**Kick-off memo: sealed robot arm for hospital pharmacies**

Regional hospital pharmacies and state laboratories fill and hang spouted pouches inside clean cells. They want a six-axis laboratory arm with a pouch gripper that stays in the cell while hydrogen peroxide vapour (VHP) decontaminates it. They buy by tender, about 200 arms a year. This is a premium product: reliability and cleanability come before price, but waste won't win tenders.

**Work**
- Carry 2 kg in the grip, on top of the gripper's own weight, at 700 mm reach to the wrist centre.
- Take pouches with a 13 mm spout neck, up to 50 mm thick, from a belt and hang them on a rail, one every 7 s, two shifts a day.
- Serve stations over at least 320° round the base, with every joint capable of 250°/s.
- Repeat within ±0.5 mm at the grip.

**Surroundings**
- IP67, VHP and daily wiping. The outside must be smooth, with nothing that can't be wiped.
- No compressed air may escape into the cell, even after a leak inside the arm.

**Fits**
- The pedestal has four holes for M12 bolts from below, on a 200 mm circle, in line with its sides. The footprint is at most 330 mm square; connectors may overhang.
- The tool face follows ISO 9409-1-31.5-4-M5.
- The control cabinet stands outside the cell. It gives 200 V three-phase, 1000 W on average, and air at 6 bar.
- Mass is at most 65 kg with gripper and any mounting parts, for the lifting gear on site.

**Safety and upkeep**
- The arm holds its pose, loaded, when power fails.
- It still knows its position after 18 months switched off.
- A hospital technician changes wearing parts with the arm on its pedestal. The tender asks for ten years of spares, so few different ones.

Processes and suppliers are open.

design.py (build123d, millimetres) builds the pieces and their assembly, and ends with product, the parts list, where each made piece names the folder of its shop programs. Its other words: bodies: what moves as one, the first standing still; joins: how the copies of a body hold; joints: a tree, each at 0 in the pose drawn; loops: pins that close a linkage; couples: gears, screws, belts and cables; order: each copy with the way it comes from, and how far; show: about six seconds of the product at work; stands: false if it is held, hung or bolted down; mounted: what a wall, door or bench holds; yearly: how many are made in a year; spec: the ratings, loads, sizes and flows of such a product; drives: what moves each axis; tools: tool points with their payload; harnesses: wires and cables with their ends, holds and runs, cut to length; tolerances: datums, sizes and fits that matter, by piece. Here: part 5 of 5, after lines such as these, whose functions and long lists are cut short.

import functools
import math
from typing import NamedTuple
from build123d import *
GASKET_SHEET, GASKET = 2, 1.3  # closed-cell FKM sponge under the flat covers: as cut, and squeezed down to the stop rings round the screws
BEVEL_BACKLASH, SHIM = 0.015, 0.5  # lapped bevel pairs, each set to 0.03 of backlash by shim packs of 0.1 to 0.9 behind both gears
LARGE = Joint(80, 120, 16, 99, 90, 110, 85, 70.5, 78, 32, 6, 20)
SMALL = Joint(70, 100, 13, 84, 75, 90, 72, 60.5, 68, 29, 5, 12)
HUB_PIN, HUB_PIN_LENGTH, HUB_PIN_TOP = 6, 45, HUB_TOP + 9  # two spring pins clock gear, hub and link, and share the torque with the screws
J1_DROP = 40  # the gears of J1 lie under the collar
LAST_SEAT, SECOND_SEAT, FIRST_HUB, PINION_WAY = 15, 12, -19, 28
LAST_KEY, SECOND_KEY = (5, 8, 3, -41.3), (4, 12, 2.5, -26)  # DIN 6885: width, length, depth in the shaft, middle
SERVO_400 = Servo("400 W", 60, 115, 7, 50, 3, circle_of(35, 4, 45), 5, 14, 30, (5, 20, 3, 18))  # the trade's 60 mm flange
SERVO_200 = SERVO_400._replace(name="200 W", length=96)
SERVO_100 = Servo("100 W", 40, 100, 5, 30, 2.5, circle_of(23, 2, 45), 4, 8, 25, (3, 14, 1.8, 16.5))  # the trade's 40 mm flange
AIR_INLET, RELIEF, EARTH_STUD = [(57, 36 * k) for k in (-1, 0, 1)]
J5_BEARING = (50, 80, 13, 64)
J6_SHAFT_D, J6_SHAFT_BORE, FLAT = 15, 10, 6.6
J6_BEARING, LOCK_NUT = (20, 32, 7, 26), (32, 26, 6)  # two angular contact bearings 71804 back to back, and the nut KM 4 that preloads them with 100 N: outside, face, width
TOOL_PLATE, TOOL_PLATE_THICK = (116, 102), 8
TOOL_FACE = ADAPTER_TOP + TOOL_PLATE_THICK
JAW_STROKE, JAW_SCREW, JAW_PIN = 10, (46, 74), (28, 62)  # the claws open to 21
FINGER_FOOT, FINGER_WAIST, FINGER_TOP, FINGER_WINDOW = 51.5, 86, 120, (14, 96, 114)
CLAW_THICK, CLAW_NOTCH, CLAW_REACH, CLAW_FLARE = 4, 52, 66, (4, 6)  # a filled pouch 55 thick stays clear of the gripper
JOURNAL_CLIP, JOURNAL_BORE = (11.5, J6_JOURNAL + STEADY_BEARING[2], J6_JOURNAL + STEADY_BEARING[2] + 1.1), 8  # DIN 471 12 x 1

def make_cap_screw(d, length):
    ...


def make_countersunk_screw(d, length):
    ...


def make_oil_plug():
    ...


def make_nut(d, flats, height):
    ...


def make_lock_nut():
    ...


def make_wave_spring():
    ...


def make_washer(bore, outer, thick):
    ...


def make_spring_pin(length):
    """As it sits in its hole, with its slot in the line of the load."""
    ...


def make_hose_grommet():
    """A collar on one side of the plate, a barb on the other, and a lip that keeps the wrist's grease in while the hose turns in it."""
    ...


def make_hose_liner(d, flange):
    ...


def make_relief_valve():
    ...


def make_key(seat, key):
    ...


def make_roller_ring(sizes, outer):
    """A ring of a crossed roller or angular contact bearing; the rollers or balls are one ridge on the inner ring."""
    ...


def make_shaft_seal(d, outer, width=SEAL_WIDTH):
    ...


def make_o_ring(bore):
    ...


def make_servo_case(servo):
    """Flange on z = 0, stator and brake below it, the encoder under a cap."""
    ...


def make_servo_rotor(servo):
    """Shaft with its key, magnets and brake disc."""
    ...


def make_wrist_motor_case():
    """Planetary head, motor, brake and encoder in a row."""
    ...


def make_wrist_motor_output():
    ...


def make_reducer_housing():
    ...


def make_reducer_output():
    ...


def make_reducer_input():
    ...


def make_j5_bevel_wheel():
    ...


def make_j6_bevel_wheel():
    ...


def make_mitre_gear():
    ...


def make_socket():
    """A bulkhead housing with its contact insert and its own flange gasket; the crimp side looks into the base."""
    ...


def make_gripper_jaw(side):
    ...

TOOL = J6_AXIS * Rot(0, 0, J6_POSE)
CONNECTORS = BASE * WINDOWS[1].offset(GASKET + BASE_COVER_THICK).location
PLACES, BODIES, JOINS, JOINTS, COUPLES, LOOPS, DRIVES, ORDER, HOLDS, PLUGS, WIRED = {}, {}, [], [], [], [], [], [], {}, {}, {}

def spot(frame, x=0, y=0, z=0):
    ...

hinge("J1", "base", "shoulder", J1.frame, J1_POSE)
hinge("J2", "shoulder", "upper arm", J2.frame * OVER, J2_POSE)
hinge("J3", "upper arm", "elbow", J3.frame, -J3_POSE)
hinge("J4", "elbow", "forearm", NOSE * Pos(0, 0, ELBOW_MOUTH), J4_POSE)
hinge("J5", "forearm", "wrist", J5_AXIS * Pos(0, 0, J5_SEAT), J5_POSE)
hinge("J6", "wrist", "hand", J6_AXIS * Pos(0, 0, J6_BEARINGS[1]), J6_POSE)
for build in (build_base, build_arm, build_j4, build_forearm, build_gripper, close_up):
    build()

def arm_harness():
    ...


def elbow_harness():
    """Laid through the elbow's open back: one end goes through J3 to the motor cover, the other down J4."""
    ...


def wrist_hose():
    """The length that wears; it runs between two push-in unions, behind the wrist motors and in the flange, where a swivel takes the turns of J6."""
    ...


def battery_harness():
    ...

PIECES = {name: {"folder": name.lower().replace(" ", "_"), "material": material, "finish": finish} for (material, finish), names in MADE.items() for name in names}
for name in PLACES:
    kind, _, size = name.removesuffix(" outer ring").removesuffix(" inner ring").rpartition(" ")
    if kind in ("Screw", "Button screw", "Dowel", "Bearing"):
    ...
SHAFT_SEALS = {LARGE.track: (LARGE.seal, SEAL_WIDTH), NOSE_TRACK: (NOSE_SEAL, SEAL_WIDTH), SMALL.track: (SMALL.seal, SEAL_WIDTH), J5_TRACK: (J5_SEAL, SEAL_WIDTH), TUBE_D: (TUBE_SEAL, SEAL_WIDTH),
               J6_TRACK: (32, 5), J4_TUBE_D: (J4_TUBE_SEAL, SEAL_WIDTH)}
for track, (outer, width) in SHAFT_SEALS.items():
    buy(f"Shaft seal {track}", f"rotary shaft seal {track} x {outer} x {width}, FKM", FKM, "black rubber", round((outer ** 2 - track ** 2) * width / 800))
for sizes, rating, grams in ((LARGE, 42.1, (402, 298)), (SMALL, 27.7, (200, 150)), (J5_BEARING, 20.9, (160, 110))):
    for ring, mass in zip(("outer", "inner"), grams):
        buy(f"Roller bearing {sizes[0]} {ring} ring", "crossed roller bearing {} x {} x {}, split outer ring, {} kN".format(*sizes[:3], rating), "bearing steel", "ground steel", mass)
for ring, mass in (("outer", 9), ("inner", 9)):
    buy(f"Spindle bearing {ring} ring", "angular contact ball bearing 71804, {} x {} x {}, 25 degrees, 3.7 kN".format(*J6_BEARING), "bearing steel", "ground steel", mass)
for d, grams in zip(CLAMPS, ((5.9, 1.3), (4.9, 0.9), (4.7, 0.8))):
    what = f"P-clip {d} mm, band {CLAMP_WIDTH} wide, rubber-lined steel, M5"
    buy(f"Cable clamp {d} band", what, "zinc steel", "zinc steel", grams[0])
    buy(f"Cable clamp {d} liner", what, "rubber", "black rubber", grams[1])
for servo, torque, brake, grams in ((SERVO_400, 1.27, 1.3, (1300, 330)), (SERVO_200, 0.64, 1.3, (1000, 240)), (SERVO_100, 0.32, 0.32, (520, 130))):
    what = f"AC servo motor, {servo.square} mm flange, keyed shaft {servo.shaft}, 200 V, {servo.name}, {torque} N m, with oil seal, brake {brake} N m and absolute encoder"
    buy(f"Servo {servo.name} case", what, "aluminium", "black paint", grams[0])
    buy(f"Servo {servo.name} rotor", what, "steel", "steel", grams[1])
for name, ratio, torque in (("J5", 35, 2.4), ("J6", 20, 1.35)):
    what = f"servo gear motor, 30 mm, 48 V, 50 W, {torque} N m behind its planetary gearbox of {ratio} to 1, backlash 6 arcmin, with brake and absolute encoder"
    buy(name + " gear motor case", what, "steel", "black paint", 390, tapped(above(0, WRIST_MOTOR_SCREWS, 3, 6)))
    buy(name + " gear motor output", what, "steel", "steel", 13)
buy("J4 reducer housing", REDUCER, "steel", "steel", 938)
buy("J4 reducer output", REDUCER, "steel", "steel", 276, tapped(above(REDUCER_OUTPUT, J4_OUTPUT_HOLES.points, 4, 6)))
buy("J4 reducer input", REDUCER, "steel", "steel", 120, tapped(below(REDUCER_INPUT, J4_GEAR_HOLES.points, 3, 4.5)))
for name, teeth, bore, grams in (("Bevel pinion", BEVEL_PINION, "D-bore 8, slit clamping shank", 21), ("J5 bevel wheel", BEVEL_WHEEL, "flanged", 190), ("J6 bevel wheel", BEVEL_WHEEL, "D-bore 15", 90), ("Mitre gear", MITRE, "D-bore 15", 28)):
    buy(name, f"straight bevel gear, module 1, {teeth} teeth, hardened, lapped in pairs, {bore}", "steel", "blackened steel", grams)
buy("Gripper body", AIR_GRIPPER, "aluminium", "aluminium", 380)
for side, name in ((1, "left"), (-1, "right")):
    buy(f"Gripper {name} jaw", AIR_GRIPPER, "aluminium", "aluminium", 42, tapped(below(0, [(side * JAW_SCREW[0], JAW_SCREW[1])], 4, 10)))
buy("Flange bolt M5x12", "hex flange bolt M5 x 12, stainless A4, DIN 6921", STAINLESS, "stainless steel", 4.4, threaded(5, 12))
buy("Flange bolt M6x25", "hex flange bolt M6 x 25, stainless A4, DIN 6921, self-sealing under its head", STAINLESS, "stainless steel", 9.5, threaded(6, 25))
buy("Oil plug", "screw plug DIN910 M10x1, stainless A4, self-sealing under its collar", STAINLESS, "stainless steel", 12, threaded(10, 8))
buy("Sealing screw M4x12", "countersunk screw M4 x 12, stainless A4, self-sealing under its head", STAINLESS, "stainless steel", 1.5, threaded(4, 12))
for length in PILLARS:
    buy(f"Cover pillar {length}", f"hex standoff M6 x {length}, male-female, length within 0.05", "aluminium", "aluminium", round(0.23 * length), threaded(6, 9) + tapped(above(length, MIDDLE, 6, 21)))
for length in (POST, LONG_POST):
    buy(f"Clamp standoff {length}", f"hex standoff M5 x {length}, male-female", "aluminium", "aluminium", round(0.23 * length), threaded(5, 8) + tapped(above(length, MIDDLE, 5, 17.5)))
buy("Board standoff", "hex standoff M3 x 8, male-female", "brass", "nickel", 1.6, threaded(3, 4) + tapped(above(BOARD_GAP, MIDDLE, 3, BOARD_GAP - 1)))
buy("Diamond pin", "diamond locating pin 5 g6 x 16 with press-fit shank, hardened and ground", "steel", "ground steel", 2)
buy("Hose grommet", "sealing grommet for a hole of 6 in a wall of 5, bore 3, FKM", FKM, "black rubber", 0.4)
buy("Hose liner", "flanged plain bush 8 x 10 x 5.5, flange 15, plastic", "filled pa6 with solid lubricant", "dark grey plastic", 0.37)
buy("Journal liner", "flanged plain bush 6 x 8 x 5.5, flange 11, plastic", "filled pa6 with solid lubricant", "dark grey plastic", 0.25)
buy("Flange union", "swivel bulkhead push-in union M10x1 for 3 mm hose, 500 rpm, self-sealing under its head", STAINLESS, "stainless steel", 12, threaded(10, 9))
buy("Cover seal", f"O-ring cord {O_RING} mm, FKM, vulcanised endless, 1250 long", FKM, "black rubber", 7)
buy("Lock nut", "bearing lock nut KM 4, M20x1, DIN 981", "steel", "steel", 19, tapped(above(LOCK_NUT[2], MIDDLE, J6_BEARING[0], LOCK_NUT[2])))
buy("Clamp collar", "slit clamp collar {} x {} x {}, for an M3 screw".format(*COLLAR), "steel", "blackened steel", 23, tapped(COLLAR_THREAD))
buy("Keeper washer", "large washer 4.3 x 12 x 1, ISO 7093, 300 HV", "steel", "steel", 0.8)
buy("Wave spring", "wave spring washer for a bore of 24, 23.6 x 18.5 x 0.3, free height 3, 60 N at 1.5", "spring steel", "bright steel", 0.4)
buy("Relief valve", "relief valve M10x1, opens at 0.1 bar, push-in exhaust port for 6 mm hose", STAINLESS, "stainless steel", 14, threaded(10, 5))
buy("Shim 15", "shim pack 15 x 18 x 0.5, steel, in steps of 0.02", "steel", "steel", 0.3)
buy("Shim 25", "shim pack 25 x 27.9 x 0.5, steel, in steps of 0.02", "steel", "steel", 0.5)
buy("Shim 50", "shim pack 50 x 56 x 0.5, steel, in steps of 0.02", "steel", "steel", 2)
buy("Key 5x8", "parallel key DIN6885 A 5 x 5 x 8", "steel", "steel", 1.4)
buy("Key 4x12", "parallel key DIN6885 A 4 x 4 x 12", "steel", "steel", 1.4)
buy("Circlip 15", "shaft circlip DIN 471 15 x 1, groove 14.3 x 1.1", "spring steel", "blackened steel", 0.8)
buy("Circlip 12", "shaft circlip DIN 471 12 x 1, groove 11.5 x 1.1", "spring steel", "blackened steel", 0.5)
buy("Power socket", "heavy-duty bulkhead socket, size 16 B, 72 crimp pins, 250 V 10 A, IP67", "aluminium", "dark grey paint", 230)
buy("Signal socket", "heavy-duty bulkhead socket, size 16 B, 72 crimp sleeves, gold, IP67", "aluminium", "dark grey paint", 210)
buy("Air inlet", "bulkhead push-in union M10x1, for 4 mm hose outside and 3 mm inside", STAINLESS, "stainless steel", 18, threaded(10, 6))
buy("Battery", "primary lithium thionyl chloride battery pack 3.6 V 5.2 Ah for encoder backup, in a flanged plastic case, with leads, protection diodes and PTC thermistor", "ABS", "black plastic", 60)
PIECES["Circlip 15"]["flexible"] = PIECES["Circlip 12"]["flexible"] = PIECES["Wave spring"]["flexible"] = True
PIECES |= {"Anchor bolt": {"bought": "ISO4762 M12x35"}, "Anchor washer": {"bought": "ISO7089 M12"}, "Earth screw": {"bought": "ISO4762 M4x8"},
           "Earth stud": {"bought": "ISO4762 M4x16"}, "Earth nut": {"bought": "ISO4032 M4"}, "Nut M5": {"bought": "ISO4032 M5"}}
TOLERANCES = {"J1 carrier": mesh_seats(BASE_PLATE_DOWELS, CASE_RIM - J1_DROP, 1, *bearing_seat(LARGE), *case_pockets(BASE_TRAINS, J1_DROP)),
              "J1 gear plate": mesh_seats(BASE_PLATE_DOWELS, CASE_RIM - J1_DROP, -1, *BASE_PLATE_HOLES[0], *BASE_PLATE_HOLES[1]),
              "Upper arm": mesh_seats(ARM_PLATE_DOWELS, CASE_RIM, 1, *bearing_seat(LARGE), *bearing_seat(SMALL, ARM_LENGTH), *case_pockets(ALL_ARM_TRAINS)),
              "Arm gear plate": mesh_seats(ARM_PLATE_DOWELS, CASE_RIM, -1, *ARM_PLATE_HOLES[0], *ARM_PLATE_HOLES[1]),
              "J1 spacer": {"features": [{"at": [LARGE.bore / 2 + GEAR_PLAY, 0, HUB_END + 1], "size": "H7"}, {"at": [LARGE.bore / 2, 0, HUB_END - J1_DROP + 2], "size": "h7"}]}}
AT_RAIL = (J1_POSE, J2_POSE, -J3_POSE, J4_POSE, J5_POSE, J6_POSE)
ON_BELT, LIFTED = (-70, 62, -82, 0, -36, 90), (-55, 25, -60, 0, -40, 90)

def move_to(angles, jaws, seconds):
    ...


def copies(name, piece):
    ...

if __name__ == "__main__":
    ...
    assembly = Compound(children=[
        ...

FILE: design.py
        *copies("Gripper left jaw", make_gripper_jaw(1)),  # Gripper left jaw
        *copies("Gripper right jaw", make_gripper_jaw(-1)),  # Gripper right jaw
        *copies("Hose grommet", make_hose_grommet()),  # Hose grommet
        *copies("Hose liner", make_hose_liner(J6_SHAFT_BORE, 15)),  # Hose liner
        *copies("J4 reducer housing", make_reducer_housing()),  # J4 reducer housing
        *copies("J4 reducer input", make_reducer_input()),  # J4 reducer input
        *copies("J4 reducer output", make_reducer_output()),  # J4 reducer output
        *copies("J5 bevel wheel", make_j5_bevel_wheel()),  # J5 bevel wheel
        *copies("J5 gear motor case", make_wrist_motor_case()),  # J5 gear motor case
        *copies("J5 gear motor output", make_wrist_motor_output()),  # J5 gear motor output
        *copies("J6 bevel wheel", make_j6_bevel_wheel()),  # J6 bevel wheel
        *copies("J6 gear motor case", make_wrist_motor_case()),  # J6 gear motor case
        *copies("J6 gear motor output", make_wrist_motor_output()),  # J6 gear motor output
        *copies("Journal liner", make_hose_liner(JOURNAL_BORE, 11)),  # Journal liner
        *copies("Keeper washer", make_washer(4.3, 12, 1)),  # Keeper washer
        *copies("Key 4x12", make_key(SECOND_SEAT, SECOND_KEY)),  # Key 4x12
        *copies("Key 5x8", make_key(LAST_SEAT, LAST_KEY)),  # Key 5x8
        *copies("Lock nut", make_lock_nut()),  # Lock nut
        *copies("Mitre gear", make_mitre_gear()),  # Mitre gear
        *copies("Nut M5", make_nut(5, 8, 4.7)),  # Nut M5
        *copies("O-ring 10", make_o_ring(10)),  # O-ring 10
        *copies("O-ring 16", make_o_ring(16)),  # O-ring 16
        *copies("O-ring 37", make_o_ring(37)),  # O-ring 37
        *copies("O-ring 43", make_o_ring(43)),  # O-ring 43
        *copies("O-ring 54", make_o_ring(54)),  # O-ring 54
        *copies("O-ring 84", make_o_ring(84)),  # O-ring 84
        *copies("O-ring 98", make_o_ring(98)),  # O-ring 98
        *copies("O-ring 134", make_o_ring(134)),  # O-ring 134
        *copies("O-ring 135", make_o_ring(135)),  # O-ring 135
        *copies("O-ring 154", make_o_ring(154)),  # O-ring 154
        *copies("O-ring 247", make_o_ring(247)),  # O-ring 247
        *copies("Oil plug", make_oil_plug()),  # Oil plug
        *copies("Power socket", make_socket()),  # Power socket
        *copies("Relief valve", make_relief_valve()),  # Relief valve
        *copies("Roller bearing 50 inner ring", make_roller_ring(J5_BEARING, outer=False)),  # Roller bearing 50 inner ring
        *copies("Roller bearing 50 outer ring", make_roller_ring(J5_BEARING, outer=True)),  # Roller bearing 50 outer ring
        *copies("Roller bearing 70 inner ring", make_roller_ring(SMALL, outer=False)),  # Roller bearing 70 inner ring
        *copies("Roller bearing 70 outer ring", make_roller_ring(SMALL, outer=True)),  # Roller bearing 70 outer ring
        *copies("Roller bearing 80 inner ring", make_roller_ring(LARGE, outer=False)),  # Roller bearing 80 inner ring
        *copies("Roller bearing 80 outer ring", make_roller_ring(LARGE, outer=True)),  # Roller bearing 80 outer ring
        *copies("Screw M3x6", make_cap_screw(3, 6)),  # Screw M3x6
        *copies("Screw M3x8", make_cap_screw(3, 8)),  # Screw M3x8
        *copies("Screw M3x10", make_cap_screw(3, 10)),  # Screw M3x10
        *copies("Screw M3x12", make_cap_screw(3, 12)),  # Screw M3x12
        *copies("Screw M3x16", make_cap_screw(3, 16)),  # Screw M3x16
        *copies("Screw M4x8", make_cap_screw(4, 8)),  # Screw M4x8
        *copies("Screw M4x12", make_cap_screw(4, 12)),  # Screw M4x12
        *copies("Screw M4x16", make_cap_screw(4, 16)),  # Screw M4x16
        *copies("Screw M4x20", make_cap_screw(4, 20)),  # Screw M4x20
        *copies("Screw M5x12", make_cap_screw(5, 12)),  # Screw M5x12
        *copies("Screw M5x16", make_cap_screw(5, 16)),  # Screw M5x16
        *copies("Screw M5x20", make_cap_screw(5, 20)),  # Screw M5x20
        *copies("Screw M5x50", make_cap_screw(5, 50)),  # Screw M5x50
        *copies("Screw M6x50", make_cap_screw(6, 50)),  # Screw M6x50
        *copies("Screw M6x90", make_cap_screw(6, 90)),  # Screw M6x90
        *copies("Sealing screw M4x12", make_countersunk_screw(4, 12)),  # Sealing screw M4x12
        *copies("Servo 100 W case", make_servo_case(SERVO_100)),  # Servo 100 W case
        *copies("Servo 100 W rotor", make_servo_rotor(SERVO_100)),  # Servo 100 W rotor
        *copies("Servo 200 W case", make_servo_case(SERVO_200)),  # Servo 200 W case
        *copies("Servo 200 W rotor", make_servo_rotor(SERVO_200)),  # Servo 200 W rotor
        *copies("Servo 400 W case", make_servo_case(SERVO_400)),  # Servo 400 W case
        *copies("Servo 400 W rotor", make_servo_rotor(SERVO_400)),  # Servo 400 W rotor
        *copies("Shaft seal 19", make_shaft_seal(19, *SHAFT_SEALS[19])),  # Shaft seal 19
        *copies("Shaft seal 22", make_shaft_seal(22, *SHAFT_SEALS[22])),  # Shaft seal 22
        *copies("Shaft seal 35", make_shaft_seal(35, *SHAFT_SEALS[35])),  # Shaft seal 35
        *copies("Shaft seal 55", make_shaft_seal(55, *SHAFT_SEALS[55])),  # Shaft seal 55
        *copies("Shaft seal 75", make_shaft_seal(75, *SHAFT_SEALS[75])),  # Shaft seal 75
        *copies("Shaft seal 80", make_shaft_seal(80, *SHAFT_SEALS[80])),  # Shaft seal 80
        *copies("Shaft seal 90", make_shaft_seal(90, *SHAFT_SEALS[90])),  # Shaft seal 90
        *copies("Shim 15", make_washer(15.1, 18, SHIM)),  # Shim 15
        *copies("Shim 25", make_washer(25, 27.9, SHIM)),  # Shim 25
        *copies("Shim 50", make_washer(50.1, 56, SHIM)),  # Shim 50
        *copies("Signal socket", make_socket()),  # Signal socket
        *copies("Spindle bearing inner ring", make_roller_ring(J6_BEARING, outer=False)),  # Spindle bearing inner ring
        *copies("Spindle bearing outer ring", make_roller_ring(J6_BEARING, outer=True)),  # Spindle bearing outer ring
        *copies("Spring pin 6x45", make_spring_pin(HUB_PIN_LENGTH)),  # Spring pin 6x45
        *copies("Spring pin 6x85", make_spring_pin(HUB_PIN_LENGTH + J1_DROP)),  # Spring pin 6x85
        *copies("Stop ring 3", make_washer(3.1, 6, GASKET)),  # Stop ring 3
        *copies("Stop ring 4", make_washer(4.1, 8, GASKET)),  # Stop ring 4
        *copies("Stop ring 5", make_washer(5.1, 10, GASKET)),  # Stop ring 5
        *copies("Wave spring", make_wave_spring()),  # Wave spring
    ])

product = {
    "name": "VHP-resistant six-axis laboratory robot arm",
    "yearly": 200,
    "pieces": PIECES,
    "bodies": BODIES,
    "joins": JOINS,
    "joints": JOINTS,
    "couples": COUPLES,
    "loops": LOOPS,
    "drives": DRIVES,
    "tolerances": TOLERANCES,
    "tools": [{"on": "Finger claw-1", "at": spot(TOOL, 0, FINGER_TOP + CLAW_THICK / 2, TOOL_FACE - TOOL_PLATE_THICK / 2 + CLAW_NOTCH), "payload_kg": 2}],
    "order": ORDER,
    "harnesses": [battery_harness(), arm_harness(), elbow_harness(), wrist_hose()],
    "show": [move_to(AT_RAIL, JAW_STROKE, 0.4), move_to(ON_BELT, JAW_STROKE, 2), move_to(ON_BELT, 0, 0.4), move_to(LIFTED, 0, 1.2), move_to(AT_RAIL, 0, 1.8)],
    "stands": False,
    "mounted": ["Mounting plate-1"],
    "spec": {"grams": 51300 + 4700 + 1200, "volts": 200, "watts": 1000, "ip": 67,
             "flows": [{"of": "air", "bar": 6, "in": spot(CONNECTORS, *AIR_INLET, 12), "out": spot(TOOL, z=TOOL_FACE + 4), "bore": 2}]},
}
